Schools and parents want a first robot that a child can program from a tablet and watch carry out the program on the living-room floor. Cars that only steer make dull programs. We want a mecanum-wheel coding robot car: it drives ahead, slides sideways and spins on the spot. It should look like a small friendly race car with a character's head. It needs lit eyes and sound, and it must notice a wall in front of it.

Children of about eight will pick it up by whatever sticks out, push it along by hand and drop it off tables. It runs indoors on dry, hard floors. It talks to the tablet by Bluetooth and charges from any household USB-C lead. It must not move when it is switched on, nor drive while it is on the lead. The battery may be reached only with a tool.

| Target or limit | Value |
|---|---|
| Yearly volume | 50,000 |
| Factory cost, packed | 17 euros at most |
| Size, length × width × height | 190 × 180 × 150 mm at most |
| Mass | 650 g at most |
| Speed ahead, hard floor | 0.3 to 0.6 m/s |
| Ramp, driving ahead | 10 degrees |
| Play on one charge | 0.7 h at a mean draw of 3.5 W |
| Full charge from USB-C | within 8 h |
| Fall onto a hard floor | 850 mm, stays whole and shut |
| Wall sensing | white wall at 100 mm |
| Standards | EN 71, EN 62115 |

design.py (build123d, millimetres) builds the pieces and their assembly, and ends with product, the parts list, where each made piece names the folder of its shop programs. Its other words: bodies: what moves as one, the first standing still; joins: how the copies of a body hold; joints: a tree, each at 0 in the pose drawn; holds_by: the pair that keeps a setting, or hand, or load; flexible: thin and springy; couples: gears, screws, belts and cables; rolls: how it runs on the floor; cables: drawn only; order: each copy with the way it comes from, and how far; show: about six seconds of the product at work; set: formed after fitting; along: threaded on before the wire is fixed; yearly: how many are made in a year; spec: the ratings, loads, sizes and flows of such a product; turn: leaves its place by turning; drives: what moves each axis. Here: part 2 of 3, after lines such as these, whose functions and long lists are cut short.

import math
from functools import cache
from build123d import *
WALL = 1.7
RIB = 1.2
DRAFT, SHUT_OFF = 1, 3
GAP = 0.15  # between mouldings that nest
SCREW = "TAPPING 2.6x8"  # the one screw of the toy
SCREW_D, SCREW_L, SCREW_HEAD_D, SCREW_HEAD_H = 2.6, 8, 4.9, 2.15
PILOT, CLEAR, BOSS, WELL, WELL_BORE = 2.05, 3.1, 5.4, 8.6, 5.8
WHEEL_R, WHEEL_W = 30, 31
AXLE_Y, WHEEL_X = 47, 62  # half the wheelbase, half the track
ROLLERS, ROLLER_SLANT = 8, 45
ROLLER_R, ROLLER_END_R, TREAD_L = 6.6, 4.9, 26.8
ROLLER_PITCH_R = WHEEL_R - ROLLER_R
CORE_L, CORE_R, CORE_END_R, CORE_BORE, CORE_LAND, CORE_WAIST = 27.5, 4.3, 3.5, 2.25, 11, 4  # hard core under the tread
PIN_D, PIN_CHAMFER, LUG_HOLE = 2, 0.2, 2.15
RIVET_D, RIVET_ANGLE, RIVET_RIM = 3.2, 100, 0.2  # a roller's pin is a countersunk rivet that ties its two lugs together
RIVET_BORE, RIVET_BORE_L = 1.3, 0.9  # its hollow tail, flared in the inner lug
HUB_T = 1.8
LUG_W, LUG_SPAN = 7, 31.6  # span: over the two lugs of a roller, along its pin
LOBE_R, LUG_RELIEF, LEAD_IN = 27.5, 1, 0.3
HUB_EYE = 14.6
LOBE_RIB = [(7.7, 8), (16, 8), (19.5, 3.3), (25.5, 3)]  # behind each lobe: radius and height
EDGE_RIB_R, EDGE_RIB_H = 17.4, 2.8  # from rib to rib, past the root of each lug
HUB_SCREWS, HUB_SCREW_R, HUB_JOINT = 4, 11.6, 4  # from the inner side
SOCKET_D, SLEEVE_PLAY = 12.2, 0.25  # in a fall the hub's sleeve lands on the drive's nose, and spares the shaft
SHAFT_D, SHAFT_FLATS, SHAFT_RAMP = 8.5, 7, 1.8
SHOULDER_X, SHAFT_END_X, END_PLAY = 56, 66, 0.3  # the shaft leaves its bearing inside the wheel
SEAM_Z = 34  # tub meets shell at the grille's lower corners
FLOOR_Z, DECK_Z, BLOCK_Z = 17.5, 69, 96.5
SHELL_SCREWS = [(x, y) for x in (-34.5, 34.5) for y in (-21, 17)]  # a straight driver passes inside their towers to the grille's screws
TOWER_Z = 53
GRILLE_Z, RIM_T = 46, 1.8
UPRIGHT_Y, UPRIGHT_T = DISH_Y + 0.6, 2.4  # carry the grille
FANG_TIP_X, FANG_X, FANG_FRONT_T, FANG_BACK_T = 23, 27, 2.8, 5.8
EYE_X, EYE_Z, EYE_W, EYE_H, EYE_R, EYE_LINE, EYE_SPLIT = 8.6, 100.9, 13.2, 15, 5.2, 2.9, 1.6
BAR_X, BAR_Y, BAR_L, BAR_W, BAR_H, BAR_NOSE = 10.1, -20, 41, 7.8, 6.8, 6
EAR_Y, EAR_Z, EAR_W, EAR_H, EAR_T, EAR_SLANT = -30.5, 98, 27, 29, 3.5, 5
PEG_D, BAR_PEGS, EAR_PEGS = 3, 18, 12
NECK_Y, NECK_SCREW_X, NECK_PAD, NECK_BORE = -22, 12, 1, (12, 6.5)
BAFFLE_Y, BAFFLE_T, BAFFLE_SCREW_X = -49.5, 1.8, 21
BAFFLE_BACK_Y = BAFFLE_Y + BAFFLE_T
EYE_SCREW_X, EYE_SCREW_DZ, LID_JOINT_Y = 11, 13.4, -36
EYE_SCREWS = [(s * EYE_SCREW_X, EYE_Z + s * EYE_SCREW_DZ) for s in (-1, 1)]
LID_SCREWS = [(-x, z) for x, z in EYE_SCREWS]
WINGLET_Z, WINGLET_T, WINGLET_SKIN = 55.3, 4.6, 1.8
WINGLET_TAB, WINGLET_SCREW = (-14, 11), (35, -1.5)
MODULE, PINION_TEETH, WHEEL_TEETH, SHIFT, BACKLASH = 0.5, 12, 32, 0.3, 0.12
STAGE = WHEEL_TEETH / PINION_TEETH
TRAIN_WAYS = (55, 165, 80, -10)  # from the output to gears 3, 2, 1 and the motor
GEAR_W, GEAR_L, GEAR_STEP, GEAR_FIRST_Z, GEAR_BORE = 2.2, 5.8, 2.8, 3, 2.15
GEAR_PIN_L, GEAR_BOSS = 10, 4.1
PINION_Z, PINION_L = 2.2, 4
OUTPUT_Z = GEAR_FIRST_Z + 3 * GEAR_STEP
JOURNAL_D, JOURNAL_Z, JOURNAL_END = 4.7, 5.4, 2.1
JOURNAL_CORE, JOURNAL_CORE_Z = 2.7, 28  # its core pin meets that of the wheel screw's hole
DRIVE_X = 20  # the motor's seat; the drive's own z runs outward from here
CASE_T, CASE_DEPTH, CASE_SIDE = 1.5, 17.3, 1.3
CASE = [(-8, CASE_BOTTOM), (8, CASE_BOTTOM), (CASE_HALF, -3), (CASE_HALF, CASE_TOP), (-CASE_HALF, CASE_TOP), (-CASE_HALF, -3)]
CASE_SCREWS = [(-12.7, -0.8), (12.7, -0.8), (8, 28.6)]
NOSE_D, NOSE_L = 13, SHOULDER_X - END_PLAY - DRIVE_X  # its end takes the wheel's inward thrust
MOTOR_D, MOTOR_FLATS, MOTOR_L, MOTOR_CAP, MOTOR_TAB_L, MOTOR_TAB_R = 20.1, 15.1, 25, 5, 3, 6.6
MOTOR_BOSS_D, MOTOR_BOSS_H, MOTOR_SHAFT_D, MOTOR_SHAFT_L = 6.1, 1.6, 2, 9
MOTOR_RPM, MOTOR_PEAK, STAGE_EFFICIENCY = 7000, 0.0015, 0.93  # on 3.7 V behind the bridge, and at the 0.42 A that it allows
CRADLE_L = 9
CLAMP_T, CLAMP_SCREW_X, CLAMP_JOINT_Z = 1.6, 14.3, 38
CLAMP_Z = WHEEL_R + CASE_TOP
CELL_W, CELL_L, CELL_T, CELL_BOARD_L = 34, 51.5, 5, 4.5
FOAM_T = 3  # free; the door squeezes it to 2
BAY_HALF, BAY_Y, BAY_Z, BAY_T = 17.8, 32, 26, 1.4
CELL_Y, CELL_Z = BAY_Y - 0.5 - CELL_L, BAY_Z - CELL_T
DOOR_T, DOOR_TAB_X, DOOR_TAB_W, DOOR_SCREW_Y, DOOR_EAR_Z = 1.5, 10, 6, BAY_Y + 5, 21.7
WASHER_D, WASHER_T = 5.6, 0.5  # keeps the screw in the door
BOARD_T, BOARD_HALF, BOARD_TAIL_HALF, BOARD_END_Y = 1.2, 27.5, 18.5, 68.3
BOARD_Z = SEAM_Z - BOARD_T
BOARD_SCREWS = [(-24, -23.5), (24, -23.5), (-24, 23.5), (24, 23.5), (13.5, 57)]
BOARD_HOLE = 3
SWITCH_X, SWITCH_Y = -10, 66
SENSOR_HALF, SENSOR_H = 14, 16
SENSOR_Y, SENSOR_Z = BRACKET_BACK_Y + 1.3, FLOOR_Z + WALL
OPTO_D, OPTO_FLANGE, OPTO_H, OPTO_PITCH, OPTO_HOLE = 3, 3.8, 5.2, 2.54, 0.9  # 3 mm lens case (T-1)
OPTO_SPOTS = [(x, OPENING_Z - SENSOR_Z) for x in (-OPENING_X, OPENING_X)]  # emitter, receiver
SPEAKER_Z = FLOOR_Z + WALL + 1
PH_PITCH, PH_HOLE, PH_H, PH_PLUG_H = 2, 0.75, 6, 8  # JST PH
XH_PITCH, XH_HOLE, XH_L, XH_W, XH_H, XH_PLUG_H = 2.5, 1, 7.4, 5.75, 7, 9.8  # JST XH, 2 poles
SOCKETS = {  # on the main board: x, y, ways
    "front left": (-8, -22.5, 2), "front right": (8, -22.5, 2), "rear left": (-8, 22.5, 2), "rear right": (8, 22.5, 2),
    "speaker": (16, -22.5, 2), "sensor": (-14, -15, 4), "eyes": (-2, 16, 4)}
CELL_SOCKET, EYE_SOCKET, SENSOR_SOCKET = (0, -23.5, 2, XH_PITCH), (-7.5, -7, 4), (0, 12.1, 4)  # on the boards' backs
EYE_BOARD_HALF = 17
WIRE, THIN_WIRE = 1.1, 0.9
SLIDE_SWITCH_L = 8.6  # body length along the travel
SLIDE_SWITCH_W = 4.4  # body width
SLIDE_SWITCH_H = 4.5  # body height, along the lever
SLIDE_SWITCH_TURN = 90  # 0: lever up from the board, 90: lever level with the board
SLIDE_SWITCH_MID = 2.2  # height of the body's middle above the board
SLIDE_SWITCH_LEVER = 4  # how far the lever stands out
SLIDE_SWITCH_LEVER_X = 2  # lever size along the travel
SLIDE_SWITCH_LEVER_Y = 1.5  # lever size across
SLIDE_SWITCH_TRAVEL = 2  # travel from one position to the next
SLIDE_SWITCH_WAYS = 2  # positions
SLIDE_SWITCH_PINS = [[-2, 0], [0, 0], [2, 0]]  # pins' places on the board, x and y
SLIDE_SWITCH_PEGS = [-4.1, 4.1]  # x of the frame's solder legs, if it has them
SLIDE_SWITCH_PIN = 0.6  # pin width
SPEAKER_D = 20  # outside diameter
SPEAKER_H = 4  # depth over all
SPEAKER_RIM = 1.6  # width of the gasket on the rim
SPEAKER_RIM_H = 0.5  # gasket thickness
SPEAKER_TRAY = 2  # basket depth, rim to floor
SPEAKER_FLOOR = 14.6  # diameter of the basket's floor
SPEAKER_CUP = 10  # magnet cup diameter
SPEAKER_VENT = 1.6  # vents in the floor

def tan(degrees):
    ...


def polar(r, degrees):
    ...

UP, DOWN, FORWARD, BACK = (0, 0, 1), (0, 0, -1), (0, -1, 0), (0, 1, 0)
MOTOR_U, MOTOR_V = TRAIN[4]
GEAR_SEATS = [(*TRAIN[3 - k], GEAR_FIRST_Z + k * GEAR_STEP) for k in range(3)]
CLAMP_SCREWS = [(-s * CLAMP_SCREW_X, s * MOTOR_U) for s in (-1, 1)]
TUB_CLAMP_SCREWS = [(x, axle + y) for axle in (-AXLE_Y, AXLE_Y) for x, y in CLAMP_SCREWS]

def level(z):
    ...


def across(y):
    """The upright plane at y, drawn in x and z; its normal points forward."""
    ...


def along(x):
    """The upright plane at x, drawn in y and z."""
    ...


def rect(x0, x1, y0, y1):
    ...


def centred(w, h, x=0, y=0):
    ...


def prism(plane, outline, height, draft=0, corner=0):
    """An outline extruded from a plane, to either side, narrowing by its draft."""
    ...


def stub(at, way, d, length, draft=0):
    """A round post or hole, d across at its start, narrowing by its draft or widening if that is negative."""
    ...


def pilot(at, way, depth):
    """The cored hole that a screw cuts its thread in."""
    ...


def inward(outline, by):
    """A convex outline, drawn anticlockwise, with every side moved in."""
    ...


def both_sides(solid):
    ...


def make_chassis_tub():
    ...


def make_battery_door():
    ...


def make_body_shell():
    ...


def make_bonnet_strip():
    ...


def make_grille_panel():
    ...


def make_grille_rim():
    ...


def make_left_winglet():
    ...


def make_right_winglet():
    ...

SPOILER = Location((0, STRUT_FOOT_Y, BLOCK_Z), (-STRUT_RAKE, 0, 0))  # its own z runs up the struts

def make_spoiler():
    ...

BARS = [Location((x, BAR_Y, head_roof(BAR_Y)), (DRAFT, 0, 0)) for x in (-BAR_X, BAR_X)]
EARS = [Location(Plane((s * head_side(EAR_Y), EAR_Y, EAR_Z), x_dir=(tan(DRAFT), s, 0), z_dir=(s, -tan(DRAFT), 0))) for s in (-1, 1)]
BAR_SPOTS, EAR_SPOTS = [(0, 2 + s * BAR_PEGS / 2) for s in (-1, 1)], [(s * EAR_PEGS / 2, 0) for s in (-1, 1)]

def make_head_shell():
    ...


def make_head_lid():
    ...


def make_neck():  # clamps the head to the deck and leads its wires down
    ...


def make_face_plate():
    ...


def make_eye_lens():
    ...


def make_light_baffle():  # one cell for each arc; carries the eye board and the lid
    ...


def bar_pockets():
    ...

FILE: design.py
def make_head_bar():
    side = [(-BAR_L / 2, 0), (BAR_L / 2, 0), (BAR_L / 2 - 0.4, BAR_H), (BAR_NOSE - BAR_L / 2, BAR_H), (0.3 - BAR_L / 2, 1.6)]
    with BuildPart() as bar:
        add(prism(along(-BAR_W), side, 2 * BAR_W))
        add(prism(level(0), centred(BAR_W, 2 * BAR_L), BAR_H, 5), mode=Mode.INTERSECT)
        fillet([e for e in bar.edges() if e.center().Z > 0.1], 1.1)
        add(bar_pockets(), mode=Mode.SUBTRACT)
        for x, y in BAR_SPOTS:
            add(peg(x, y, 0))
    return bar.part


def peg(x, y, root):
    with BuildPart() as pin:
        add(stub((x, y, root), DOWN, PEG_D, root + WALL + 0.6))
        chamfer(pin.edges().group_by(Axis.Z)[0], 0.4)
    return pin.part


EAR = [(s * x, s * y) for s in (1, -1) for x, y in ((-EAR_W / 2, -EAR_H / 2), (EAR_W / 2 - EAR_SLANT, -EAR_H / 2), (EAR_W / 2, 0))]


def make_ear():
    with BuildPart() as ear:
        add(prism(level(0), EAR, 1.6, 3 * DRAFT, 3))
        extrude(ear.faces().sort_by(Axis.Z)[-1], EAR_T - 1.6, taper=35)
        add(prism(level(0), inward(EAR, 2.4), 1.3, 3 * DRAFT, 1.5), mode=Mode.SUBTRACT)
        add(prism(level(EAR_T), inward(EAR, 4.6), -0.8, 10, 1.5), mode=Mode.SUBTRACT)  # sunk panel
        add(prism(level(EAR_T - 0.8), centred(10, 13.5), 0.8, 10, 2))  # its raised badge
        for s in (-1, 1):
            add(prism(level(EAR_T), centred(5.5, 1.5, s * 0.8, s * 2.4), -0.6, 10), mode=Mode.SUBTRACT)
            add(prism(level(EAR_T), centred(2.4, 5, s * 2.5, s * EAR_H / 2), -1.6, 10), mode=Mode.SUBTRACT)  # notch in the rim
        for x, y in EAR_SPOTS:
            add(peg(x, y, 1.3))
    return ear.part


# ---------------------------------------------------------------- wheels

LUG_OUT = LUG_SPAN / 2
LUG_IN_R, LUG_OUT_R = ROLLER_PITCH_R - LUG_W / 2, ROLLER_PITCH_R + LUG_W / 2


def roller_seat(k, hand=1):
    """Roller k of a wheel whose z points outward; the seat's z runs along the pin."""
    return Rot(0, 0, 360 * k / ROLLERS) * Location((ROLLER_PITCH_R, 0, 0), (-hand * ROLLER_SLANT, 0, 0))


@cache
def hub_plate():
    """A flat plate whose lobes each end in a lug, turned in square to its roller."""
    face, slant = WHEEL_W / 2, math.radians(ROLLER_SLANT)
    bend = (LUG_OUT - face * math.cos(slant)) / math.sin(slant)
    notch = LUG_IN_R - LUG_RELIEF
    lobe = [(LUG_OUT_R, bend), (notch, bend), (notch, math.sqrt(LOBE_R ** 2 - notch ** 2))]
    outline = [tuple(Vector(*p).rotate(Axis.Z, 360 * k / ROLLERS))[:2] for k in range(ROLLERS) for p in lobe]
    with BuildPart() as lug:
        with BuildSketch(Plane(roller_seat(0)).offset(LUG_OUT)):
            Circle(LUG_W / 2)
            Rectangle(LUG_W, 10, align=(Align.CENTER, Align.MAX))
        extrude(amount=-HUB_T)
        split(bisect_by=level(face), keep=Keep.BOTTOM)
    side = [(LOBE_RIB[0][0], face), *[(r, face - HUB_T - h) for r, h in LOBE_RIB], (LOBE_RIB[-1][0] + 1, face)]
    rib = prism(across(2), side, 4) & prism(level(face - HUB_T), centred(4 * LOBE_R, RIB + 0.1), -10, DRAFT / 2)
    edge_rib = prism(level(face - HUB_T), rect(EDGE_RIB_R - RIB / 2, EDGE_RIB_R + RIB / 2, 0, EDGE_RIB_R * tan(360 / ROLLERS)), -EDGE_RIB_H, DRAFT)
    with BuildPart() as plate:
        add(prism(level(face - HUB_T), outline, HUB_T))
        for k in range(ROLLERS):
            add(prism(level(face - 3), rect(LUG_IN_R, LOBE_R + 1, bend - 3, bend + 1), 3).split(Plane(roller_seat(0)).offset(LUG_OUT)).rotate(Axis.Z, 360 * k / ROLLERS), mode=Mode.SUBTRACT)
        with PolarLocations(0, ROLLERS):
            add([lug.part, rib, edge_rib])
    return plate.part


def countersink(d):
    """How deep the rivet's cone goes until it is d across."""
    return (RIVET_D - d) / 2 / tan(RIVET_ANGLE / 2)


def lug_hole():
    """The countersink, the land and the inner lead-in of the first lug's hole."""
    inner, sunk = LUG_OUT - HUB_T, countersink(LUG_HOLE)
    parts = (stub((0, 0, LUG_OUT - sunk), UP, LUG_HOLE, sunk, -RIVET_ANGLE / 2), stub((0, 0, inner), UP, LUG_HOLE, HUB_T), stub((0, 0, inner + LEAD_IN), DOWN, LUG_HOLE, LEAD_IN, -45))
    return [part.moved(roller_seat(0)) for part in parts]


HUB_SPOTS = [polar(HUB_SCREW_R, 360 * k / HUB_SCREWS) for k in range(HUB_SCREWS)]
SHOULDER, SHAFT_END = SHOULDER_X - WHEEL_X, SHAFT_END_X - WHEEL_X
SLEEVE_BORE = NOSE_D - 0.3 + 2 * SLEEVE_PLAY


def shaft_end(plane, grow=0):
    """The shaft beyond its bearing; its two flats run out in ramps, and leave no notch."""
    r, flat, length = SHAFT_D / 2 + grow, SHAFT_FLATS / 2 + grow, SHAFT_END - SHOULDER
    side = [(r + 0.3, 0), (flat, SHAFT_RAMP), (flat - (length - SHAFT_RAMP) * tan(0.55 * DRAFT), length)]
    return (stub((0, 0, 0), UP, 2 * r, length, DRAFT / 2) & prism(along(-2 * r), side + [(-y, z) for y, z in side[::-1]], 4 * r)).moved(plane.location)


def hub_cup(grow=0):
    face = WHEEL_W / 2
    with BuildPart() as cup:
        with BuildSketch(Plane.XZ):
            Polygon((0, SHAFT_END), (SOCKET_D / 2 + 0.1 + grow, SHAFT_END), (SOCKET_D / 2 + 0.15 + grow, SHAFT_END + 2), (HUB_EYE / 2 + grow, face - 3), (HUB_EYE / 2 + 0.1 + grow, face), (0, face), align=None)
        revolve(axis=Axis.Z)
    return cup.part


def make_outer_hub(hand=1):
    back = WHEEL_W / 2 - HUB_T
    with BuildPart() as hub:
        add(hub_plate())
        add(hub_cup(1.6))  # leads the driver to the centre screw, and pilots on the inner hub
        for x, y in HUB_SPOTS:
            add(stub((x, y, HUB_JOINT), UP, BOSS - 0.4, back - HUB_JOINT, -DRAFT / 2))
            add(pilot((x, y, HUB_JOINT), UP, back - HUB_JOINT), mode=Mode.SUBTRACT)
        add(hub_cup(), mode=Mode.SUBTRACT)
        with PolarLocations(0, ROLLERS):
            add(lug_hole(), mode=Mode.SUBTRACT)
        if hand < 0:
            mirror(about=Plane.XZ, mode=Mode.REPLACE)
    return hub.part


def flatted(plane, d, flats, length, draft=0):
    with BuildPart() as solid:
        with BuildSketch():
            Circle(d / 2)
            Rectangle(d + 1, flats, mode=Mode.INTERSECT)
        extrude(amount=abs(length), taper=draft)
        if length < 0:
            mirror(about=Plane.XY, mode=Mode.REPLACE)
    return solid.part.moved(plane.location)


def make_inner_hub(hand=1):
    """Drawn like the outer hub, flat face up; it is turned over on the wheel."""
    face = WHEEL_W / 2
    with BuildPart() as hub:
        add(hub_plate())
        add(stub((0, 0, -SHAFT_END - HUB_T), UP, SOCKET_D, SHAFT_END - SHOULDER + HUB_T, -DRAFT / 2))  # socket of the shaft
        chamfer(hub.edges().group_by(Axis.Z)[0], 0.4)
        add(stub((0, 0, -SHOULDER - HUB_T), UP, SLEEVE_BORE + 2 * HUB_T, face + SHOULDER, -DRAFT / 2))  # sleeve round the drive's nose
        add([stub((0, 0, -SHOULDER), UP, SLEEVE_BORE, face, -DRAFT / 2), shaft_end(-level(-SHOULDER), GAP / 2)], mode=Mode.SUBTRACT)
        add(stub((0, 0, -SHAFT_END), DOWN, CLEAR, HUB_T), mode=Mode.SUBTRACT)
        for x, y in HUB_SPOTS:
            add(stub((x, y, -HUB_JOINT), UP, WELL - 0.2, face - HUB_T + HUB_JOINT, -DRAFT / 2))
            add([stub((x, y, HUB_T - HUB_JOINT), UP, WELL_BORE, face + HUB_JOINT, -DRAFT / 2), stub((x, y, -HUB_JOINT), UP, CLEAR, HUB_T)], mode=Mode.SUBTRACT)
        with PolarLocations(0, ROLLERS):
            add(lug_hole(), mode=Mode.SUBTRACT)
        if hand < 0:
            mirror(about=Plane.XZ, mode=Mode.REPLACE)
    return hub.part


def make_outer_hub_right_hand():
    return make_outer_hub(1)


def make_outer_hub_left_hand():
    return make_outer_hub(-1)


def make_inner_hub_right_hand():
    return make_inner_hub(1)


def make_inner_hub_left_hand():
    return make_inner_hub(-1)


def barrel(mid_r, end_r, length):
    with BuildPart() as solid:
        with BuildSketch(Plane.XZ):
            with BuildLine():
                ThreePointArc((end_r, -length / 2), (mid_r, 0), (end_r, length / 2))
                Polyline((end_r, length / 2), (0, length / 2), (0, -length / 2), (end_r, -length / 2))
            make_face()
        revolve(axis=Axis.Z)
    return solid.part


def make_roller_core():
    with BuildPart() as core:
        with BuildSketch(Plane.XZ):
            half = [(CORE_R, CORE_WAIST / 2), (CORE_END_R, CORE_L / 2), (CORE_BORE / 2 + 0.1, CORE_L / 2), (CORE_BORE / 2, CORE_LAND / 2)]
            Polygon(*half, *[(r, -z) for r, z in half[::-1]], align=None)
        revolve(axis=Axis.Z)
    return core.part


def make_roller_tread():
    with BuildPart() as tread:
        add(barrel(ROLLER_R, ROLLER_END_R, TREAD_L))
        fillet(tread.edges().filter_by(GeomType.CIRCLE).filter_by(lambda e: e.is_closed), 0.5)
        add([make_roller_core(), stub((0, 0, -CORE_L / 2), UP, CORE_BORE + 1, CORE_L)], mode=Mode.SUBTRACT)
    return tread.part


def rivet_head():
    """The pin's outline from its shank over its head, which lies in the outer lug."""
    return [(PIN_D / 2, LUG_SPAN - countersink(PIN_D)), (RIVET_D / 2, LUG_SPAN), (RIVET_D / 2, LUG_SPAN + RIVET_RIM), (0, LUG_SPAN + RIVET_RIM)]


def turned(outline):
    with BuildPart() as solid:
        with BuildSketch(Plane.XZ):
            Polygon(*outline, align=None)
        revolve(axis=Axis.Z)
    return solid.part


def make_roller_pin():
    sunk, bore = countersink(PIN_D), RIVET_BORE / 2
    flare = [(0, RIVET_BORE_L), (bore, RIVET_BORE_L), (bore, sunk - 0.15), (RIVET_D / 2 - 0.15, -RIVET_RIM), (RIVET_D / 2, 0), (PIN_D / 2, sunk)]
    return turned(flare + rivet_head())


# ---------------------------------------------------------------- drives

def gear(teeth, shift, z, width):
    """Involute teeth of 20 degrees; the first points along x."""
    pitch, pressure = MODULE * teeth / 2, math.radians(20)
    base, root, tip = pitch * math.cos(pressure), pitch - MODULE * (1.25 - shift), pitch + MODULE * (1 + shift)
    thick = MODULE * (math.pi / 2 + 2 * shift * math.tan(pressure)) - BACKLASH / 2

    def half_angle(r):
        roll = math.acos(min(base / r, 1))
        return math.degrees(thick / (2 * pitch) + math.tan(pressure) - pressure - math.tan(roll) + roll)

    start = max(base, root)
    radii = (start, (start + tip) / 2, tip)
    with BuildPart() as wheel:
        with BuildSketch(level(z)):
            with BuildLine():
                for k in range(teeth):
                    at, after = 360 * k / teeth, 360 * (k + 1) / teeth
                    rising, falling = [[polar(r, at + side * half_angle(r)) for r in radii] for side in (-1, 1)]
                    ThreePointArc(*rising)
                    Line(rising[-1], falling[-1])
                    ThreePointArc(*falling)
                    gap = [polar(root, at + half_angle(start)), polar(root, after - half_angle(start))] if root < start else []
                    Polyline(falling[0], *gap, polar(start, after - half_angle(start)))
            make_face()
        extrude(amount=width)
    return wheel.part


def make_motor_pinion():
    with BuildPart() as pinion:
        add(gear(PINION_TEETH, SHIFT, 0, PINION_L))
        add(stub((0, 0, 0), UP, MOTOR_SHAFT_D - 0.06, PINION_L), mode=Mode.SUBTRACT)
    return pinion.part


def make_compound_gear():
    with BuildPart() as compound:
        add([gear(WHEEL_TEETH, -SHIFT, 0, GEAR_W), gear(PINION_TEETH, SHIFT, GEAR_W, GEAR_L - GEAR_W)])
        add(stub((0, 0, 0), UP, GEAR_BORE, GEAR_L), mode=Mode.SUBTRACT)
    return compound.part


def make_output_gear():
    top, shoulder, end = OUTPUT_Z + GEAR_STEP, SHOULDER_X - DRIVE_X, SHAFT_END_X - DRIVE_X
    with BuildPart() as output:
        add(gear(WHEEL_TEETH, -SHIFT, OUTPUT_Z, GEAR_STEP))
        add(stub((0, 0, JOURNAL_END), UP, JOURNAL_D, OUTPUT_Z - JOURNAL_END, -DRAFT / 2))
        add(stub((0, 0, top), UP, SHAFT_D + 2 * (shoulder - top) * tan(DRAFT / 2), shoulder - top, DRAFT / 2))
        add(shaft_end(level(shoulder)))
        chamfer(output.edges().group_by(Axis.Z)[-1], 0.35)
        add([pilot((0, 0, end), DOWN, end - JOURNAL_CORE_Z), stub((0, 0, JOURNAL_END), UP, JOURNAL_CORE, JOURNAL_CORE_Z - JOURNAL_END, 0.55 * DRAFT)], mode=Mode.SUBTRACT)
    return output.part


def motor_can(z, grow, length, draft=0):
    return flatted(Plane((MOTOR_U, MOTOR_V, z), x_dir=(0, 1, 0), z_dir=UP), MOTOR_D + 2 * grow, MOTOR_FLATS + 2 * grow, length, draft)


def case_outline(z, inset, height, draft=0):
    return prism(level(z), inward(CASE, inset), height, draft, 4 - inset)


def make_motor_plate():
    roof = CASE_DEPTH - CASE_T
    with BuildPart() as plate:
        add(case_outline(0, 0, CASE_T))
        add(case_outline(CASE_T, CASE_SIDE + 0.1, 1) - case_outline(CASE_T, CASE_SIDE + 1.1, 1))  # lip that sets the cover and keeps the grease in
        add(motor_can(0, 1.5, -CRADLE_L, DRAFT / 2) - motor_can(-CRADLE_L, 0.12, CRADLE_L, DRAFT / 2))
        add(stub((MOTOR_U, MOTOR_V, 0), UP, MOTOR_BOSS_D + 0.1, CASE_T), mode=Mode.SUBTRACT)
        add(stub((0, 0, JOURNAL_Z), DOWN, JOURNAL_D + 3, JOURNAL_Z - CASE_T, -DRAFT / 2))
        add(stub((0, 0, CASE_T), UP, JOURNAL_D + 0.2, JOURNAL_Z - CASE_T, -DRAFT / 2), mode=Mode.SUBTRACT)
        for u, v, z in GEAR_SEATS:
            add(stub((u, v, z - GAP), DOWN, GEAR_BOSS, z - GAP - CASE_T, -DRAFT / 2))
            add(stub((u, v, z), DOWN, PIN_D + 0.05, (GEAR_PIN_L - GEAR_L) / 2), mode=Mode.SUBTRACT)
        for u, v in CASE_SCREWS:
            add(stub((u, v, roof), DOWN, BOSS - 0.2, roof - CASE_T, -DRAFT / 2))
            add(pilot((u, v, roof), DOWN, roof - CASE_T), mode=Mode.SUBTRACT)
    return plate.part


def make_gear_cover():
    roof, thrust = CASE_DEPTH - CASE_T, OUTPUT_Z + GEAR_STEP + GAP
    with BuildPart() as cover:
        add(case_outline(CASE_T, 0.1, roof, DRAFT))
        add(case_outline(CASE_T, CASE_SIDE, roof - CASE_T, DRAFT), mode=Mode.SUBTRACT)
        add(stub((0, 0, NOSE_L), DOWN, NOSE_D - 0.3, NOSE_L - CASE_DEPTH, -DRAFT / 2))
        add(stub((0, 0, thrust), UP, NOSE_D - 0.6, roof - thrust))
        add(stub((0, 0, thrust), UP, SHAFT_D + 0.6, NOSE_L - thrust, DRAFT / 2), mode=Mode.SUBTRACT)
        for u, v, z in GEAR_SEATS:
            add(stub((u, v, z + GEAR_L + GAP), UP, GEAR_BOSS, roof - z - GEAR_L - GAP, -DRAFT / 2))
            add(stub((u, v, z + GEAR_L), UP, PIN_D + 0.05, (GEAR_PIN_L - GEAR_L) / 2 + 0.1), mode=Mode.SUBTRACT)
        for u, v in CASE_SCREWS:
            add(stub((u, v, roof), UP, CLEAR, CASE_T), mode=Mode.SUBTRACT)
    return cover.part


def make_drive_clamp():
    """Lies on the two drives of an axle; its wells back the motors' end caps."""
    cap = MOTOR_L - DRIVE_X + 0.1
    with BuildPart() as half:
        add(stub((-CLAMP_SCREW_X, MOTOR_U, CLAMP_JOINT_Z), UP, WELL - 0.4, CLAMP_Z - CLAMP_JOINT_Z, -DRAFT / 2))
        for side in (-1, 1):
            add(prism(level(CLAMP_Z), centred(CLAMP_SCREW_X - cap, 1.6, -(CLAMP_SCREW_X + cap) / 2, MOTOR_U + side * 4.1), -16, DRAFT / 2))
        add(prism(level(CLAMP_Z), centred(2 * DRIVE_X - 0.2, RIB, 0, 14.6), -1.8))
    with BuildPart() as clamp:
        add(prism(level(CLAMP_Z), centred(2 * DRIVE_X + 20, 31), CLAMP_T, corner=3))
        with PolarLocations(0, 2):
            add(half.part)
        for x, y in CLAMP_SCREWS:
            add([stub((x, y, CLAMP_JOINT_Z + WALL), UP, WELL_BORE - 0.2, 30, -DRAFT / 2), stub((x, y, CLAMP_JOINT_Z), UP, CLEAR, WALL)], mode=Mode.SUBTRACT)
    return clamp.part


# ---------------------------------------------------------------- boards

def socket_pins(x, y, ways, pitch=PH_PITCH):
    return [(x + (k - (ways - 1) / 2) * pitch, y) for k in range(ways)]


def main_board_outline():
    """A square over the cell, and a tail to the rear wall that is notched round two bosses."""
    h, t = BOARD_HALF, BOARD_TAIL_HALF
    notch = lambda side, y: [(side * t, y - side * 3.6), (side * (CLAMP_SCREW_X - 3.6), y - side * 3.6), (side * (CLAMP_SCREW_X - 3.6), y + side * 3.6), (side * t, y + side * 3.6)]
    return [(-h, -h), (h, -h), (h, h), (t, h), *notch(1, AXLE_Y - MOTOR_U), (t, BOARD_END_Y), (-t, BOARD_END_Y), *notch(-1, AXLE_Y + MOTOR_U), (-t, h), (-h, h)]


def eye_board_outline():
    h, x, y = EYE_BOARD_HALF, EYE_SCREW_X - 3.8, EYE_SCREW_DZ - 3.6
    return [(-h, -h), (x, -h), (x, -y), (h, -y), (h, h), (-x, h), (-x, y), (-h, y)]


def sensor_board_outline():
    return rect(-SENSOR_HALF, SENSOR_HALF, 0, SENSOR_H)


def bare_board(outline, thickness, screws, sockets, others=()):
    with BuildPart() as board:
        add(prism(level(0), outline, thickness, corner=1))
        holes = [(*p, BOARD_HOLE) for p in screws] + [(*p, PH_HOLE) for socket in sockets for p in socket_pins(*socket)] + list(others)
        add([stub((x, y, 0), UP, d, thickness) for x, y, d in holes], mode=Mode.SUBTRACT)
    return board.part


def make_main_board():
    switch = [(SWITCH_X + x, SWITCH_Y, 0.9) for x, _ in SLIDE_SWITCH_PINS] + [(SWITCH_X + x, SWITCH_Y, 1.5) for x in SLIDE_SWITCH_PEGS]
    return bare_board(main_board_outline(), BOARD_T, BOARD_SCREWS, SOCKETS.values(), switch + [(*p, XH_HOLE) for p in socket_pins(*CELL_SOCKET)])


def make_eye_board():
    return bare_board(eye_board_outline(), BOARD_T, [(x, z - EYE_Z) for x, z in EYE_SCREWS], [EYE_SOCKET])


def make_sensor_board():
    return bare_board(sensor_board_outline(), BOARD_T, [], [SENSOR_SOCKET], [(*p, OPTO_HOLE) for spot in OPTO_SPOTS for p in socket_pins(*spot, 2, OPTO_PITCH)])


# ---------------------------------------------------------------- bought parts

def make_screw():
    r, head = SCREW_D / 2, SCREW_HEAD_D / 2
    with BuildPart() as screw:
        with BuildSketch(Plane.XZ):
            Polygon((0, -SCREW_L), (0.25, -SCREW_L), (r, 2.1 - SCREW_L), (r, 0), (head, 0), (head, 1.25), (1.65, SCREW_HEAD_H), (0, SCREW_HEAD_H), align=None)
        revolve(axis=Axis.Z)
        with Locations((0, 0, SCREW_HEAD_H)):  # cross recess
            Box(2.6, 0.6, 2.2, mode=Mode.SUBTRACT)
            Box(0.6, 2.6, 2.2, mode=Mode.SUBTRACT)
    return screw.part


def make_gear_pin():
    with BuildPart() as pin:
        add(stub((0, 0, 0), UP, PIN_D, GEAR_PIN_L))
        chamfer(pin.edges().filter_by(GeomType.CIRCLE), PIN_CHAMFER)
    return pin.part


def make_motor():
    with BuildPart() as motor:
        add(flatted(level(0), MOTOR_D, MOTOR_FLATS, MOTOR_CAP - MOTOR_L))
        fillet(motor.faces().sort_by(Axis.Z)[-1].edges(), 0.9)
        add(flatted(level(MOTOR_CAP - MOTOR_L), MOTOR_D - 1, MOTOR_FLATS - 1, -MOTOR_CAP))  # end cap
        add([stub((0, 0, 0), UP, MOTOR_BOSS_D, MOTOR_BOSS_H), stub((0, 0, -MOTOR_L), DOWN, MOTOR_BOSS_D, MOTOR_TAB_L / 2)])
        add(stub((0, 0, MOTOR_BOSS_H), DOWN, MOTOR_SHAFT_D + 0.04, 4.2), mode=Mode.SUBTRACT)
        with Locations((-MOTOR_TAB_R, 0, -MOTOR_L), (MOTOR_TAB_R, 0, -MOTOR_L)):  # terminals
            Box(0.4, 2, MOTOR_TAB_L, align=(Align.CENTER, Align.CENTER, Align.MAX))
    return motor.part


def make_motor_shaft():  # knurled under the pinion; drawn plain
    with BuildPart() as shaft:
        add(stub((0, 0, -2.5), UP, MOTOR_SHAFT_D, MOTOR_SHAFT_L + 2.5))
        chamfer(shaft.edges().group_by(Axis.Z)[-1], 0.2)
    return shaft.part


def make_cell():
    with BuildPart() as cell:
        add(prism(level(0), rect(-CELL_W / 2, CELL_W / 2, CELL_BOARD_L, CELL_L), CELL_T))
        fillet(cell.edges().filter_by(Axis.Y), 1.8)
        add(prism(level(1.2), rect(0.75 - CELL_W / 2, CELL_W / 2 - 0.75, 0, CELL_BOARD_L), CELL_T - 2.4))  # protection board under tape
    return cell.part


def make_cell_pad():
    with BuildPart() as pad:
        add(prism(level(0), centred(20, 24), FOAM_T, corner=2))
    return pad.part


def make_retaining_washer():
    with BuildPart() as washer:
        add(stub((0, 0, 0), UP, WASHER_D, WASHER_T))
        add(stub((0, 0, 0), UP, SCREW_D, WASHER_T), mode=Mode.SUBTRACT)  # its three tongues ride in the thread
    return washer.part


def make_speaker_basket():
    a, b, g = SPEAKER_D / 2 - SPEAKER_RIM - 0.8, SPEAKER_FLOOR / 2, -SPEAKER_RIM_H
    with BuildPart() as basket:
        with BuildSketch(Plane.XZ):  # 0.5 mm sheet, pressed to a tray with a flat rim
            with BuildLine():
                Polyline((0, -SPEAKER_TRAY), (b, -SPEAKER_TRAY), (a, g), (SPEAKER_D / 2, g), (SPEAKER_D / 2, g - 0.5), (a + 0.5, g - 0.5), (b + 0.4, -SPEAKER_TRAY - 0.5), (0, -SPEAKER_TRAY - 0.5), close=True)
            make_face()
        revolve(axis=Axis.Z)
        with PolarLocations((SPEAKER_CUP + SPEAKER_FLOOR) / 4, 6):
            Cylinder(SPEAKER_VENT / 2, 100, mode=Mode.SUBTRACT)
        with Locations((0, 0, -SPEAKER_H)):
            Cylinder(SPEAKER_CUP / 2, SPEAKER_H - SPEAKER_TRAY, align=(Align.CENTER, Align.CENTER, Align.MIN))  # the magnet in its cup
        fillet(basket.edges().group_by(Axis.Z)[0], 0.5)
    return basket.part


def make_speaker_cone():
    a, g, c = SPEAKER_D / 2 - SPEAKER_RIM, -SPEAKER_RIM_H, SPEAKER_CUP * 0.36
    roll, low = 0.07 * SPEAKER_D, -SPEAKER_TRAY + 0.6
    with BuildPart() as cone:
        with BuildSketch(Plane.XZ):  # rim, roll, cone and dome: one curve drawn twice, 0.25 mm apart
            with BuildLine():
                for up in (0, 0.25):
                    Line((a - 0.02, g + up), (a - 0.8, g + up))
                    ThreePointArc((a - 0.8, g + up), (a - 0.8 - roll / 2, g + up + 0.1 * roll), (a - 0.8 - roll, g + up))
                    Line((a - 0.8 - roll, g + up), (c, low + up))
                    ThreePointArc((c, low + up), (c / 2, low + up + 0.19 * c), (0, low + up + 0.25 * c))
                Line((a - 0.02, g), (a - 0.02, g + 0.25))
                Line((0, low + 0.25 * c), (0, low + 0.25 * c + 0.25))
            make_face()
        revolve(axis=Axis.Z)
    return cone.part


def make_speaker_gasket():
    with BuildPart() as gasket:
        Cylinder(SPEAKER_D / 2, SPEAKER_RIM_H, align=(Align.CENTER, Align.CENTER, Align.MAX))
        Cylinder(SPEAKER_D / 2 - SPEAKER_RIM, SPEAKER_RIM_H, align=(Align.CENTER, Align.CENTER, Align.MAX), mode=Mode.SUBTRACT)
    return gasket.part


def make_speaker_terminals():
    wide = (SPEAKER_FLOOR - SPEAKER_CUP) / 2 - 0.6
    with BuildPart() as terminals:
        with Locations((0, -(SPEAKER_FLOOR + SPEAKER_CUP) / 4, -SPEAKER_TRAY - 0.5)):
            Box(SPEAKER_CUP * 0.38, wide, 0.6, align=(Align.CENTER, Align.CENTER, Align.MAX))
        with Locations((-SPEAKER_CUP * 0.1, -(SPEAKER_FLOOR + SPEAKER_CUP) / 4, -SPEAKER_TRAY - 1.1), (SPEAKER_CUP * 0.1, -(SPEAKER_FLOOR + SPEAKER_CUP) / 4, -SPEAKER_TRAY - 1.1)):
            Cylinder(min(wide, SPEAKER_CUP * 0.2) * 0.4, 0.2, align=(Align.CENTER, Align.CENTER, Align.MAX))  # solder
    return terminals.part


def ph_length(ways):
    return (ways - 1) * PH_PITCH + 3.9


def make_socket(ways):
    """JST PH header; its pins stand on the x axis, its key slot looks to -y."""
    with BuildPart() as socket:
        add(prism(level(0), centred(ph_length(ways), 4.5, 0, -0.55), PH_H))
        add(prism(level(1.5), centred(ph_length(ways) - 1, 3.5, 0, -0.55), PH_H), mode=Mode.SUBTRACT)
        add(prism(level(2), centred(1.2, 2, 0, -2.8), PH_H), mode=Mode.SUBTRACT)
        for x, y in socket_pins(0, 0, ways):
            add(prism(level(0), centred(0.5, 0.5, x, y), -3.2))
    return socket.part


def make_cell_socket():
    """JST XH header; its pins stand on the x axis, its key slots look to +y."""
    with BuildPart() as socket:
        add(prism(level(0), centred(XH_L, XH_W, 0, -0.5), XH_H))
        add(prism(level(2), centred(XH_L - 1.6, XH_W - 1.6, 0, -0.5), XH_H), mode=Mode.SUBTRACT)
        add(both_sides(prism(level(3), centred(1.2, 2, XH_PITCH / 2, 2), XH_H)), mode=Mode.SUBTRACT)
        for x, y in socket_pins(0, 0, 2, XH_PITCH):
            add(prism(level(0), centred(0.64, 0.64, x, y), -3.4))
    return socket.part


def make_cell_plug():
    with BuildPart() as plug:
        add(prism(level(2), centred(XH_L - 1.56, XH_W - 1.56, 0, -0.5), XH_PLUG_H - 2))
        add(prism(level(XH_PLUG_H - 1), centred(XH_L, XH_W - 1, 0, -0.5), 1))  # flange for the fingers
        add(both_sides(prism(level(3.5), centred(1, 0.6, XH_PITCH / 2, 1.85), XH_H - 3.5)))  # keys
    return plug.part


def lens_case():
    """3 mm lens case on its flange, with clipped leads."""
    with BuildPart() as case:
        add(stub((0, 0, 0), UP, OPTO_D, OPTO_H))
        fillet(case.edges().group_by(Axis.Z)[-1], OPTO_D / 2 - 0.1)
        add(stub((0, 0, 0), UP, OPTO_FLANGE, 1))
        for x, y in socket_pins(0, 0, 2, OPTO_PITCH):
            add(prism(level(0), centred(0.5, 0.5, x, y), -BOARD_T - 1))
    return case.part


def make_infrared_emitter():
    return lens_case()


def make_infrared_receiver():
    return lens_case()


def make_plug(ways):
    with BuildPart() as plug:
        add(prism(level(1.5), centred(ph_length(ways) - 0.96, 3.54, 0, -0.55), PH_H - 1.5))
        add(prism(level(PH_H), centred(ph_length(ways), 4.5, 0, -0.55), PH_PLUG_H - PH_H))
        add(prism(level(2.5), centred(1, 0.5, 0, -2.55), PH_H - 2.5))  # key
    return plug.part


def make_socket_2_way():
    return make_socket(2)


def make_socket_4_way():
    return make_socket(4)


def make_plug_2_way():
    return make_plug(2)


def make_plug_4_way():
    return make_plug(4)


def make_slide_switch_body():
    run = SLIDE_SWITCH_TRAVEL * (SLIDE_SWITCH_WAYS - 1)
    with BuildPart() as body:
        with Locations(Location((0, 0, SLIDE_SWITCH_MID), (SLIDE_SWITCH_TURN, 0, 0))):
            Box(SLIDE_SWITCH_L - 0.4, SLIDE_SWITCH_W - 0.4, SLIDE_SWITCH_H)  # base
            with Locations((0, 0, 0.4)):
                Box(SLIDE_SWITCH_L, SLIDE_SWITCH_W, SLIDE_SWITCH_H - 0.8)  # steel frame folded round it
            with Locations((0, 0, SLIDE_SWITCH_H / 2)):
                Box(SLIDE_SWITCH_LEVER_X + run + 0.2, SLIDE_SWITCH_LEVER_Y + 0.2, 2, mode=Mode.SUBTRACT)
        with Locations(*[(x, y, -1.2) for x, y in SLIDE_SWITCH_PINS]):
            Box(SLIDE_SWITCH_PIN, 0.4, 4)
        for x in SLIDE_SWITCH_PEGS:
            with Locations((x, 0, -1)):
                Box(0.3, 1.1, 4)
    return body.part


def make_slide_switch_lever():
    with BuildPart() as lever:  # drawn at the -x end of its travel
        with Locations(Location((-SLIDE_SWITCH_TRAVEL * (SLIDE_SWITCH_WAYS - 1) / 2, 0, SLIDE_SWITCH_MID), (SLIDE_SWITCH_TURN, 0, 0))):
            with Locations((0, 0, SLIDE_SWITCH_H / 2 - 0.95)):
                Box(SLIDE_SWITCH_LEVER_X, SLIDE_SWITCH_LEVER_Y, SLIDE_SWITCH_LEVER + 0.95, align=(Align.CENTER, Align.CENTER, Align.MIN))
    return lever.part


# ---------------------------------------------------------------- places

# Name, side, axle, hand of the rollers, angle of the first roller.
CORNERS = [("front left", 1, -AXLE_Y, 1, 8), ("front right", -1, -AXLE_Y, -1, 11),  # handed for the X, not alike down each side
           ("rear left", 1, AXLE_Y, -1, 25), ("rear right", -1, AXLE_Y, 1, 15)]
DRIVES = [Location(Plane((side * DRIVE_X, axle, WHEEL_R), x_dir=(0, side, 0), z_dir=(side, 0, 0))) for _, side, axle, _, _ in CORNERS]
HANDS = [corner[3] for corner in CORNERS]
WHEELS = [drive * Location((0, 0, WHEEL_X - DRIVE_X), (0, 0, corner[4])) for drive, corner in zip(DRIVES, CORNERS)]
ROLLER_SEATS = [wheel * roller_seat(k, hand) for wheel, hand in zip(WHEELS, HANDS) for k in range(ROLLERS)]
MOTORS = [drive * Location((MOTOR_U, MOTOR_V, 0), (0, 0, 90)) for drive in DRIVES]
FLIP = Rot(180, 0, 0)

def meshed(angle):
    """Angles of gears 1, 2, 3 and of the motor's pinion, when the output gear stands at this one."""
    angles = []
    for way in TRAIN_WAYS:
        angle = (way + 180 + 180 / PINION_TEETH + (way - angle) * STAGE) % 360
        angles.append(angle)
    return angles[2::-1] + angles[3:]


GEARS = [drive * Location(seat, (0, 0, angle)) for drive, corner in zip(DRIVES, CORNERS) for seat, angle in zip(GEAR_SEATS, meshed(corner[4]))]
PINIONS = [drive * Location((MOTOR_U, MOTOR_V, PINION_Z), (0, 0, meshed(corner[4])[3])) for drive, corner in zip(DRIVES, CORNERS)]
EYE_BOARD = Location(across(BAFFLE_BACK_Y + BOARD_T)) * Pos(0, EYE_Z, 0)
SENSOR_BOARD = Location(across(SENSOR_Y + BOARD_T)) * Pos(0, SENSOR_Z, 0)
SWITCH = Location((SWITCH_X, SWITCH_Y, SEAM_Z), (0, 0, 180))
SPEAKER = Pos(0, -AXLE_Y, SPEAKER_Z) * FLIP
TWO_WAY = [Pos(x, y, SEAM_Z) for x, y, ways in SOCKETS.values() if ways == 2]
FOUR_WAY = [Pos(x, y, SEAM_Z) for x, y, ways in SOCKETS.values() if ways == 4] + [board * Pos(x, y, 0) * Rot(0, 180, 0) for board, (x, y, _) in ((SENSOR_BOARD, SENSOR_SOCKET), (EYE_BOARD, EYE_SOCKET))]
CELL = Location((0, CELL_Y + CELL_L, CELL_Z), (0, 0, 180))
CELL_HEADER = Location((*CELL_SOCKET[:2], BOARD_Z), (0, 180, 0))
EMITTER, RECEIVER = [SENSOR_BOARD * Pos(x, y, BOARD_T) for x, y in OPTO_SPOTS]


def driven(at, head):
    """A screw that bears at this point, with its head to that side."""
    return Location(Plane(at, z_dir=head))


if __name__ == "__main__":
    screw, core, tread, roller_pin, gear_pin = make_screw(), make_roller_core(), make_roller_tread(), make_roller_pin(), make_gear_pin()
    outer_left, outer_right, inner_left, inner_right = make_outer_hub_left_hand(), make_outer_hub_right_hand(), make_inner_hub_left_hand(), make_inner_hub_right_hand()
    plate, cover, clamp, motor, shaft = make_motor_plate(), make_gear_cover(), make_drive_clamp(), make_motor(), make_motor_shaft()
    pinion, compound, output, bar, ear = make_motor_pinion(), make_compound_gear(), make_output_gear(), make_head_bar(), make_ear()
    socket_2, socket_4, plug_2, plug_4 = make_socket_2_way(), make_socket_4_way(), make_plug_2_way(), make_plug_4_way()
    assembly = Compound(children=[
        Location() * make_chassis_tub(),  # Chassis tub-1
        Location() * make_battery_door(),  # Battery door-1
        Location() * make_body_shell(),  # Body shell-1
        Location() * make_bonnet_strip(),  # Bonnet strip-1
        Location() * make_grille_panel(),  # Grille panel-1
        Location() * make_grille_rim(),  # Grille rim-1
        Location() * make_left_winglet(),  # Left winglet-1
        Location() * make_right_winglet(),  # Right winglet-1
        SPOILER * make_spoiler(),  # Spoiler-1
        Location() * make_head_shell(),  # Head shell-1
        Location() * make_head_lid(),  # Head lid-1
        Location() * make_neck(),  # Neck-1
        Location() * make_face_plate(),  # Face plate-1
        Location() * make_eye_lens(),  # Eye lens-1
        Location() * make_light_baffle(),  # Light baffle-1
        *[place * bar for place in BARS],  # Head bar
        *[place * ear for place in EARS],  # Ear
        *[wheel * outer_left for wheel, hand in zip(WHEELS, HANDS) if hand < 0],  # Outer hub left hand
        *[wheel * outer_right for wheel, hand in zip(WHEELS, HANDS) if hand > 0],  # Outer hub right hand
        *[wheel * FLIP * inner_left for wheel, hand in zip(WHEELS, HANDS) if hand < 0],  # Inner hub left hand
        *[wheel * FLIP * inner_right for wheel, hand in zip(WHEELS, HANDS) if hand > 0],  # Inner hub right hand
        *[seat * core for seat in ROLLER_SEATS],  # Roller core
        *[seat * tread for seat in ROLLER_SEATS],  # Roller tread
        *[seat * Pos(0, 0, -LUG_OUT) * roller_pin for seat in ROLLER_SEATS],  # Roller pin
        *[drive * plate for drive in DRIVES],  # Motor plate
        *[drive * cover for drive in DRIVES],  # Gear cover
        *[place * motor for place in MOTORS],  # Motor
        *[place * shaft for place in MOTORS],  # Motor shaft
        *[place * pinion for place in PINIONS],  # Motor pinion
        *[place * compound for place in GEARS],  # Compound gear
        *[place * Pos(0, 0, (GEAR_L - GEAR_PIN_L) / 2) * gear_pin for place in GEARS],  # Gear pin
        *[wheel * Pos(0, 0, DRIVE_X - WHEEL_X) * output for wheel in WHEELS],  # Output gear
        *[Pos(0, y, 0) * clamp for y in (-AXLE_Y, AXLE_Y)],  # Drive clamp
        Pos(0, 0, BOARD_Z) * make_main_board(),  # Main board-1
        EYE_BOARD * make_eye_board(),  # Eye board-1
        SENSOR_BOARD * make_sensor_board(),  # Sensor board-1
        *[place * socket_2 for place in TWO_WAY],  # Socket 2 way
        *[place * socket_4 for place in FOUR_WAY],  # Socket 4 way
        *[place * plug_2 for place in TWO_WAY],  # Plug 2 way
        *[place * plug_4 for place in FOUR_WAY],  # Plug 4 way
        SWITCH * make_slide_switch_body(),  # Power switch-1
        SWITCH * make_slide_switch_lever(),  # Switch lever-1
        EMITTER * make_infrared_emitter(),  # Infrared emitter-1
        RECEIVER * make_infrared_receiver(),  # Infrared receiver-1
        CELL * make_cell(),  # Cell-1
        CELL_HEADER * make_cell_socket(),  # Cell socket-1
        CELL_HEADER * make_cell_plug(),  # Cell plug-1
        Pos(0, 8, FLOOR_Z + DOOR_T) * make_cell_pad(),  # Cell pad-1
        Pos(0, DOOR_SCREW_Y, DOOR_EAR_Z) * make_retaining_washer(),  # Retaining washer-1
        SPEAKER * make_speaker_basket(),  # Speaker basket-1
        SPEAKER * make_speaker_cone(),  # Speaker cone-1
        SPEAKER * make_speaker_gasket(),  # Speaker gasket-1
        SPEAKER * make_speaker_terminals(),  # Speaker terminals-1
        *[wheel * driven((x, y, HUB_JOINT - HUB_T), DOWN) * screw for wheel in WHEELS for x, y in HUB_SPOTS],  # Hub screw
        *[wheel * Pos(0, 0, SHAFT_END + HUB_T) * screw for wheel in WHEELS],  # Wheel screw
        *[drive * Pos(u, v, CASE_DEPTH) * screw for drive in DRIVES for u, v in CASE_SCREWS],  # Case screw
        *[Pos(x, y, CLAMP_JOINT_Z + WALL) * screw for x, y in TUB_CLAMP_SCREWS],  # Clamp screw
        *[Pos(x, y, SEAM_Z) * screw for x, y in BOARD_SCREWS],  # Board screw
        *[driven((x, y, TOWER_Z - WALL), DOWN) * screw for x, y in SHELL_SCREWS],  # Shell screw
        *[driven((s * FANG_X, UPRIGHT_Y + UPRIGHT_T, GRILLE_Z), BACK) * screw for s in (-1, 1)],  # Grille screw
        *[driven((s * WINGLET_SCREW[0], WINGLET_SCREW[1], WINGLET_Z - WINGLET_SKIN), DOWN) * screw for s in (-1, 1)],  # Winglet screw
        *[driven((s * NECK_SCREW_X, NECK_Y, DECK_Z - WALL - NECK_PAD), DOWN) * screw for s in (-1, 1)],  # Neck screw
        *[driven((s * BAFFLE_SCREW_X, BAFFLE_BACK_Y, EYE_Z), BACK) * screw for s in (-1, 1)],  # Baffle screw
        *[driven((x, BAFFLE_BACK_Y + BOARD_T, z), BACK) * screw for x, z in EYE_SCREWS],  # Eye board screw
        *[driven((x, LID_JOINT_Y + WALL, z), BACK) * screw for x, z in LID_SCREWS],  # Lid screw
        driven((0, DOOR_SCREW_Y, DOOR_EAR_Z - DOOR_T), DOWN) * screw,  # Door screw-1
    ])


# ---------------------------------------------------------------- product

def point(place):
    return list(place.position)


def heading(place, way=UP):
    return list(Plane(place).from_local_coords(way) - place.position)


def copies(name, count, group=0):
    """The names of a piece's copies, in one group of so many."""
    return [f"{name}-{group * count + k + 1}" for k in range(count)]


def hub(which, k):
    return f"{which} hub {'left' if HANDS[k] < 0 else 'right'} hand-{HANDS[:k + 1].count(HANDS[k])}"


def put(names, way=None, travel=40):
    return {"put": [names] if isinstance(names, str) else names, **({"from": list(way), "travel": travel} if way else {})}


def made(name, material, finish):
    return {name: {"folder": name.lower().replace(" ", "_"), "material": material, "finish": finish}}


def wire(corners, colour, d=WIRE):
    """A wire that runs from corner to corner, and bends at three diameters' radius or more."""
    corners = [Vector(*p) for p in corners]
    ways = [(b - a).normalized() for a, b in zip(corners, corners[1:])]
    through = [(corners[0], ways[0])]
    for corner, before, after in zip(corners[1:], ways, ways[1:]):
        back = 3.1 * d * tan(before.get_angle(after) / 2)
        through += [(corner - before * back, before), (corner + after * back, after)]
    through.append((corners[-1], ways[-1]))
    kept = [through[0]] + [b for a, b in zip(through, through[1:]) if (b[0] - a[0]).length > 0.3]
    return {"d": d, "finish": f"{colour} pvc", "through": [["chassis", list(p), list(way)] for p, way in kept]}


def plugged(socket, pole, height):
    """The last two corners of a wire that comes down into a plug of the main board."""
    x, y = socket_pins(*SOCKETS[socket])[pole]
    return [(x, y - 0.55, height), (x, y - 0.55, SEAM_Z + PH_PLUG_H)]


def motor_wires(name, side, axle):
    """The motor that lies toward the middle leads straight to its plug; the other passes under it."""
    x, y, z = side * (DRIVE_X - MOTOR_L - MOTOR_TAB_L), axle + side * MOTOR_U, WHEEL_R + MOTOR_V
    to, riser = -math.copysign(1, axle), math.copysign(BOARD_HALF + 2.5, axle)
    upper, lower = z + MOTOR_TAB_R, z - MOTOR_TAB_R
    poles = (0, 1) if side > 0 else (1, 0)
    if abs(y) < AXLE_Y:
        starts = [[(x - side * 0.6, y + to, upper), (x - side * 0.6, y + to, lower + 1.8)], [(x + side, y + to, lower), (x + side, y + to * 6.5, lower), (x + side, y + to * 10.5, lower + 1.8)]]
    else:
        starts = [[(u, v, top), (u, v, CLAMP_JOINT_Z + 1), (u, riser, CLAMP_JOINT_Z + 1), (u, riser, lower + 1.8)] for u, v, top in ((x - side * 0.6, y + to * 1.7, upper), (x + side, y, lower - 0.2))]
    return [wire(start + plugged(name, pole, lower + 1.8), colour) for start, pole, colour in zip(starts, poles, ("red", "black"))]


def loom():
    wires = [w for name, side, axle, _, _ in CORNERS for w in motor_wires(name, side, axle)]
    riser, under = -BOARD_HALF - 2.5, BOARD_Z - 2.6
    for pole, colour in enumerate(("red", "black")):  # the cell's leads run the length of its underside, so that it comes out of the bay before it is unplugged
        x, y, z = point(CELL_HEADER * Pos((0.5 - pole) * XH_PITCH, 0, XH_PLUG_H))
        low, tab, aside = z - 3.1 * WIRE, BAY_Y - 0.5 - CELL_BOARD_L, 10 * x
        wires.append(wire([(aside, tab + 2.8, CELL_Z + 1.2), (aside, tab + 0.2, low), (aside, -6, low), (x, -17, low), (x, y, low), (x, y, z)], colour))
        x, y = 2 * pole - 1, 6.3 - AXLE_Y
        wires.append(wire([(x, y, SPEAKER_Z + 3.1), (x, y, under - 0.3), (x + 15, riser + 1.3, under - 0.3), (x + 16, riser + 1.3, 46), *plugged("speaker", pole, 46)], colour, THIN_WIRE))
    for pole, colour in enumerate(("red", "black", "yellow", "white")):
        step, (x, y, z) = pole - 1.5, point(FOUR_WAY[2] * Pos(*socket_pins(0, -0.55, 4)[pole], PH_PLUG_H))
        wires.append(wire([(x, y, z), (x, y + 4, z), (-step - 6, -42, z + 1), (-step - 6, riser - 0.5, z + 1), (-step - 13.5, riser - 0.5, 49), *plugged("sensor", 3 - pole, 49)], colour, THIN_WIRE))
        x, y, z = point(FOUR_WAY[3] * Pos(*socket_pins(0, -0.55, 4)[pole], PH_PLUG_H))
        fold = [(-1.2 * step, v, w) for v, w in ((NECK_Y, z), (NECK_Y, 48), (8, 48), (8, 54.5), (-14, 54.5), (-14, 61))]  # 70 mm of slack, to lift the top off
        wires.append(wire([(x, y, z), (x, y + 4, z), *fold, *plugged("eyes", 3 - pole, 61)], colour, THIN_WIRE))
    return wires


PALE, ORANGE, GREY, BLACK = "#dcdddc plastic", "#f98a12 plastic", "#707274 plastic", "black plastic"
MOTOR = "small brushed DC motor 130, 6 V, 12500 rpm, 0.8 A stalled, with knurled shaft and 100 nF across its terminals"
SLIDE_SWITCH = "slide switch SPDT, 8.6 x 4.4, 2 mm travel, lever 4, right angle"
LOUDSPEAKER = "small loudspeaker 20 x 4, 8 ohm, 0.5 W"
SCREW_USES = ["Hub", "Wheel", "Case", "Clamp", "Board", "Shell", "Grille", "Winglet", "Neck", "Baffle", "Eye board", "Lid", "Door"]
RATIO = STAGE ** 4
STALL = MOTOR_PEAK * RATIO * STAGE_EFFICIENCY ** 4
BODIES, JOINTS, COUPLES, PRESSED, UNITS, WHEEL_DRIVES, TYRES = {"chassis": ["Chassis tub-1"]}, [], [], [], [], [], []
for k, (name, side, axle, _, _) in enumerate(CORNERS):
    n, out, wheel = k + 1, (side, 0, 0), f"{name} wheel"
    gears, cores, treads, pins = copies("Compound gear", 3, k), *[copies(f"Roller {part}", ROLLERS, k) for part in ("core", "tread", "pin")]
    hub_screws = copies("Hub screw", HUB_SCREWS, k)
    train = [(f"{name} rotor", [f"Motor pinion-{n}", f"Motor shaft-{n}"], PINIONS[k]),
             *[(f"{name} gear {i + 1}", [gears[i]], GEARS[3 * k + i]) for i in range(3)],
             (wheel, [f"Output gear-{n}", hub("Inner", k), hub("Outer", k), f"Wheel screw-{n}", *hub_screws, *pins], WHEELS[k])]
    for body, members, place in train[::-1]:
        BODIES[body] = members
        JOINTS.append({"name": body, "type": "hinge", "on": "chassis", "moves": body, "at": point(place), "axis": [1, 0, 0]})
    COUPLES += [{"follows": fast[0], "drive": slow[0], "ratio": -STAGE, "between": [fast[1][0], slow[1][0]]} for fast, slow in zip(train, train[1:])][::-1]
    WHEEL_DRIVES.append({"joint": wheel, "by": [f"Motor-{n}", f"Motor shaft-{n}"], "rated": round(0.4 * STALL, 3), "peak": round(STALL, 3), "speed": round(6 * MOTOR_RPM / RATIO, -1), "brake": False})
    TYRES.append([wheel, *treads])
    PRESSED.append([f"Motor pinion-{n}", f"Motor shaft-{n}", "press"])
    UNITS += [{"group": f"{name} drive", "steps": [
        put(f"Motor plate-{n}"), put([f"Motor-{n}", f"Motor shaft-{n}"], (-side, 0, 0)), put(f"Motor pinion-{n}", out), put(copies("Gear pin", 3, k), out),
        *[put(g, out) for g in gears], put(f"Output gear-{n}", out), put(f"Gear cover-{n}", out), put(copies("Case screw", len(CASE_SCREWS), k), out)]}]
    steps = [put(hub("Outer", k)), put(hub("Inner", k), (-side, 0, 0)), put(hub_screws, (-side, 0, 0))]
    for i, seat in enumerate(ROLLER_SEATS[k * ROLLERS:(k + 1) * ROLLERS]):
        body = f"{name} roller {i + 1}"
        BODIES[body] = [cores[i], treads[i]]
        JOINTS.append({"name": body, "type": "hinge", "on": wheel, "moves": body, "at": point(seat), "axis": heading(seat)})
        PRESSED += [[treads[i], cores[i], "overmould"], [pins[i], hub("Inner", k), "stake"]]
        UNITS.append({"group": body, "steps": [put(cores[i]), put(treads[i], heading(seat))]})  # the tread is moulded onto the core
        steps += [put(f"@{body}", heading(seat, (1, 0, 0)), 25), put(pins[i], heading(seat))]
    UNITS.append({"group": wheel, "steps": steps})

LENSES = ["Infrared emitter-1", "Infrared receiver-1"]
SOCKET_HOMES = [(f"2 way-{k + 1}", "Main board-1") for k in range(len(TWO_WAY))] + [(f"4 way-{k + 1}", f"{board} board-1") for k, board in enumerate(("Main", "Main", "Sensor", "Eye"))]

product = {
    "name": "Mecanum wheel coding robot car, a toy",
    "yearly": 50000,
    "pieces": {
        **made("Chassis tub", "ABS", PALE), **made("Battery door", "ABS", PALE), **made("Body shell", "ABS", PALE),
        **made("Grille panel", "ABS", PALE), **made("Grille rim", "ABS", ORANGE), **made("Bonnet strip", "ABS", ORANGE),
        **made("Left winglet", "ABS", PALE), **made("Right winglet", "ABS", PALE), **made("Spoiler", "ABS", PALE),
        **made("Head shell", "ABS", PALE), **made("Head lid", "ABS", PALE), **made("Neck", "ABS", PALE),
        **made("Head bar", "ABS", ORANGE), **made("Ear", "ABS", ORANGE),
        **made("Face plate", "ABS", "#4b4d4d plastic"), **made("Eye lens", "PC", "#ffe600 plastic"), **made("Light baffle", "ABS", "white plastic"),
        **made("Outer hub left hand", "PA6", GREY), **made("Outer hub right hand", "PA6", GREY),
        **made("Inner hub left hand", "PA6", GREY), **made("Inner hub right hand", "PA6", GREY),
        **made("Roller core", "PP", "white plastic"), **made("Roller tread", "TPE", ORANGE),
        "Roller pin": {"folder": "roller_pin", "material": "cold-heading steel C10C", "finish": "nickel", "set": True},
        **made("Motor plate", "PA6", BLACK), **made("Gear cover", "PA6", BLACK), **made("Drive clamp", "PP", BLACK),
        **made("Motor pinion", "acetal (POM)", "white plastic"), **made("Compound gear", "acetal (POM)", "white plastic"), **made("Output gear", "acetal (POM)", "white plastic"),
        **made("Main board", "FR4", "green"), **made("Eye board", "FR4", "green"), **made("Sensor board", "FR4", "green"),
        "Motor": {"bought": MOTOR, "material": "steel", "finish": "zinc steel", "grams": 16.6},
        "Motor shaft": {"bought": MOTOR, "material": "steel", "finish": "steel", "grams": 0.3},
        "Gear pin": {"bought": f"ISO2338 {PIN_D}x{GEAR_PIN_L}"},
        "Cell": {"bought": "lithium polymer pouch cell 503450, high rate, 3.7 V, 0.9 Ah, 4.5 A, with protection board and thermistor", "material": "foil pouch, lithium polymer", "finish": "silver foil", "grams": 18},
        "Cell pad": {"bought": f"self-adhesive soft foam pad 20 x 24 x {FOAM_T}", "material": "foam", "finish": "black foam", "grams": 0.1},
        "Cell socket": {"bought": "JST XH socket, 2 poles, 3 A", "material": "nylon", "finish": "white plastic", "grams": 0.27},
        "Cell plug": {"bought": "JST XH plug, 2 poles, 3 A", "material": "nylon", "finish": "white plastic", "grams": 0.2},
        "Infrared emitter": {"bought": "infrared LED SFH 4350, 3 mm, 850 nm, 13 degrees half angle, 100 mA", "material": "epoxy", "finish": "clear", "grams": 0.06},
        "Infrared receiver": {"bought": "phototransistor SFH 309 FA, 3 mm, daylight filter, 12 degrees half angle", "material": "epoxy", "finish": BLACK, "grams": 0.06},
        "Retaining washer": {"bought": f"screw retaining washer {SCREW_D} x {WASHER_D} x {WASHER_T}", "material": "nylon", "finish": "white plastic", "grams": 0.01},
        "Speaker basket": {"bought": LOUDSPEAKER, "material": "zinc steel", "finish": "zinc steel", "grams": 2.4},
        "Speaker cone": {"bought": LOUDSPEAKER, "material": "paper or polyester film", "finish": "black", "grams": 0.08, "flexible": True},
        "Speaker gasket": {"bought": LOUDSPEAKER, "material": "grey board", "finish": "grey", "grams": 0.04},
        "Speaker terminals": {"bought": LOUDSPEAKER, "material": "epoxy board with solder pads", "finish": "green", "grams": 0.01},
        "Power switch": {"bought": SLIDE_SWITCH, "material": "zinc steel", "finish": "zinc steel", "grams": 0.37},
        "Switch lever": {"bought": SLIDE_SWITCH, "material": "pom", "finish": BLACK, "grams": 0.04},
        **{f"{part} {ways} way": {"bought": f"JST PH {part.lower()}, {ways} poles, 2 A", "material": "nylon", "finish": "white plastic", "grams": 0.06 * ways} for part in ("Socket", "Plug") for ways in (2, 4)},
        **{f"{use} screw": {"bought": SCREW} for use in SCREW_USES},
    },
    "bodies": {**BODIES, "switch": ["Switch lever-1"]},
    "joins": [
        *PRESSED,
        *[[trim, "Head shell-1", "glue"] for trim in copies("Head bar", 2) + copies("Ear", 2)],
        ["Bonnet strip-1", "Body shell-1", "glue"], ["Spoiler-1", "Body shell-1", "glue"], ["Speaker gasket-1", "Chassis tub-1", "glue"],
        ["Cell pad-1", "Battery door-1", "glue"], ["Power switch-1", "Main board-1", "solder"], ["Cell socket-1", "Main board-1", "solder"],
        *[[lens, "Sensor board-1", "solder"] for lens in LENSES],
        ["Cell plug-1", "Cell socket-1", "press"],  # plugs hold by their contacts and friction locks, and pull out by hand
        *[join for kind, board in SOCKET_HOMES for join in ([f"Socket {kind}", board, "solder"], [f"Plug {kind}", f"Socket {kind}", "press"])],
    ],
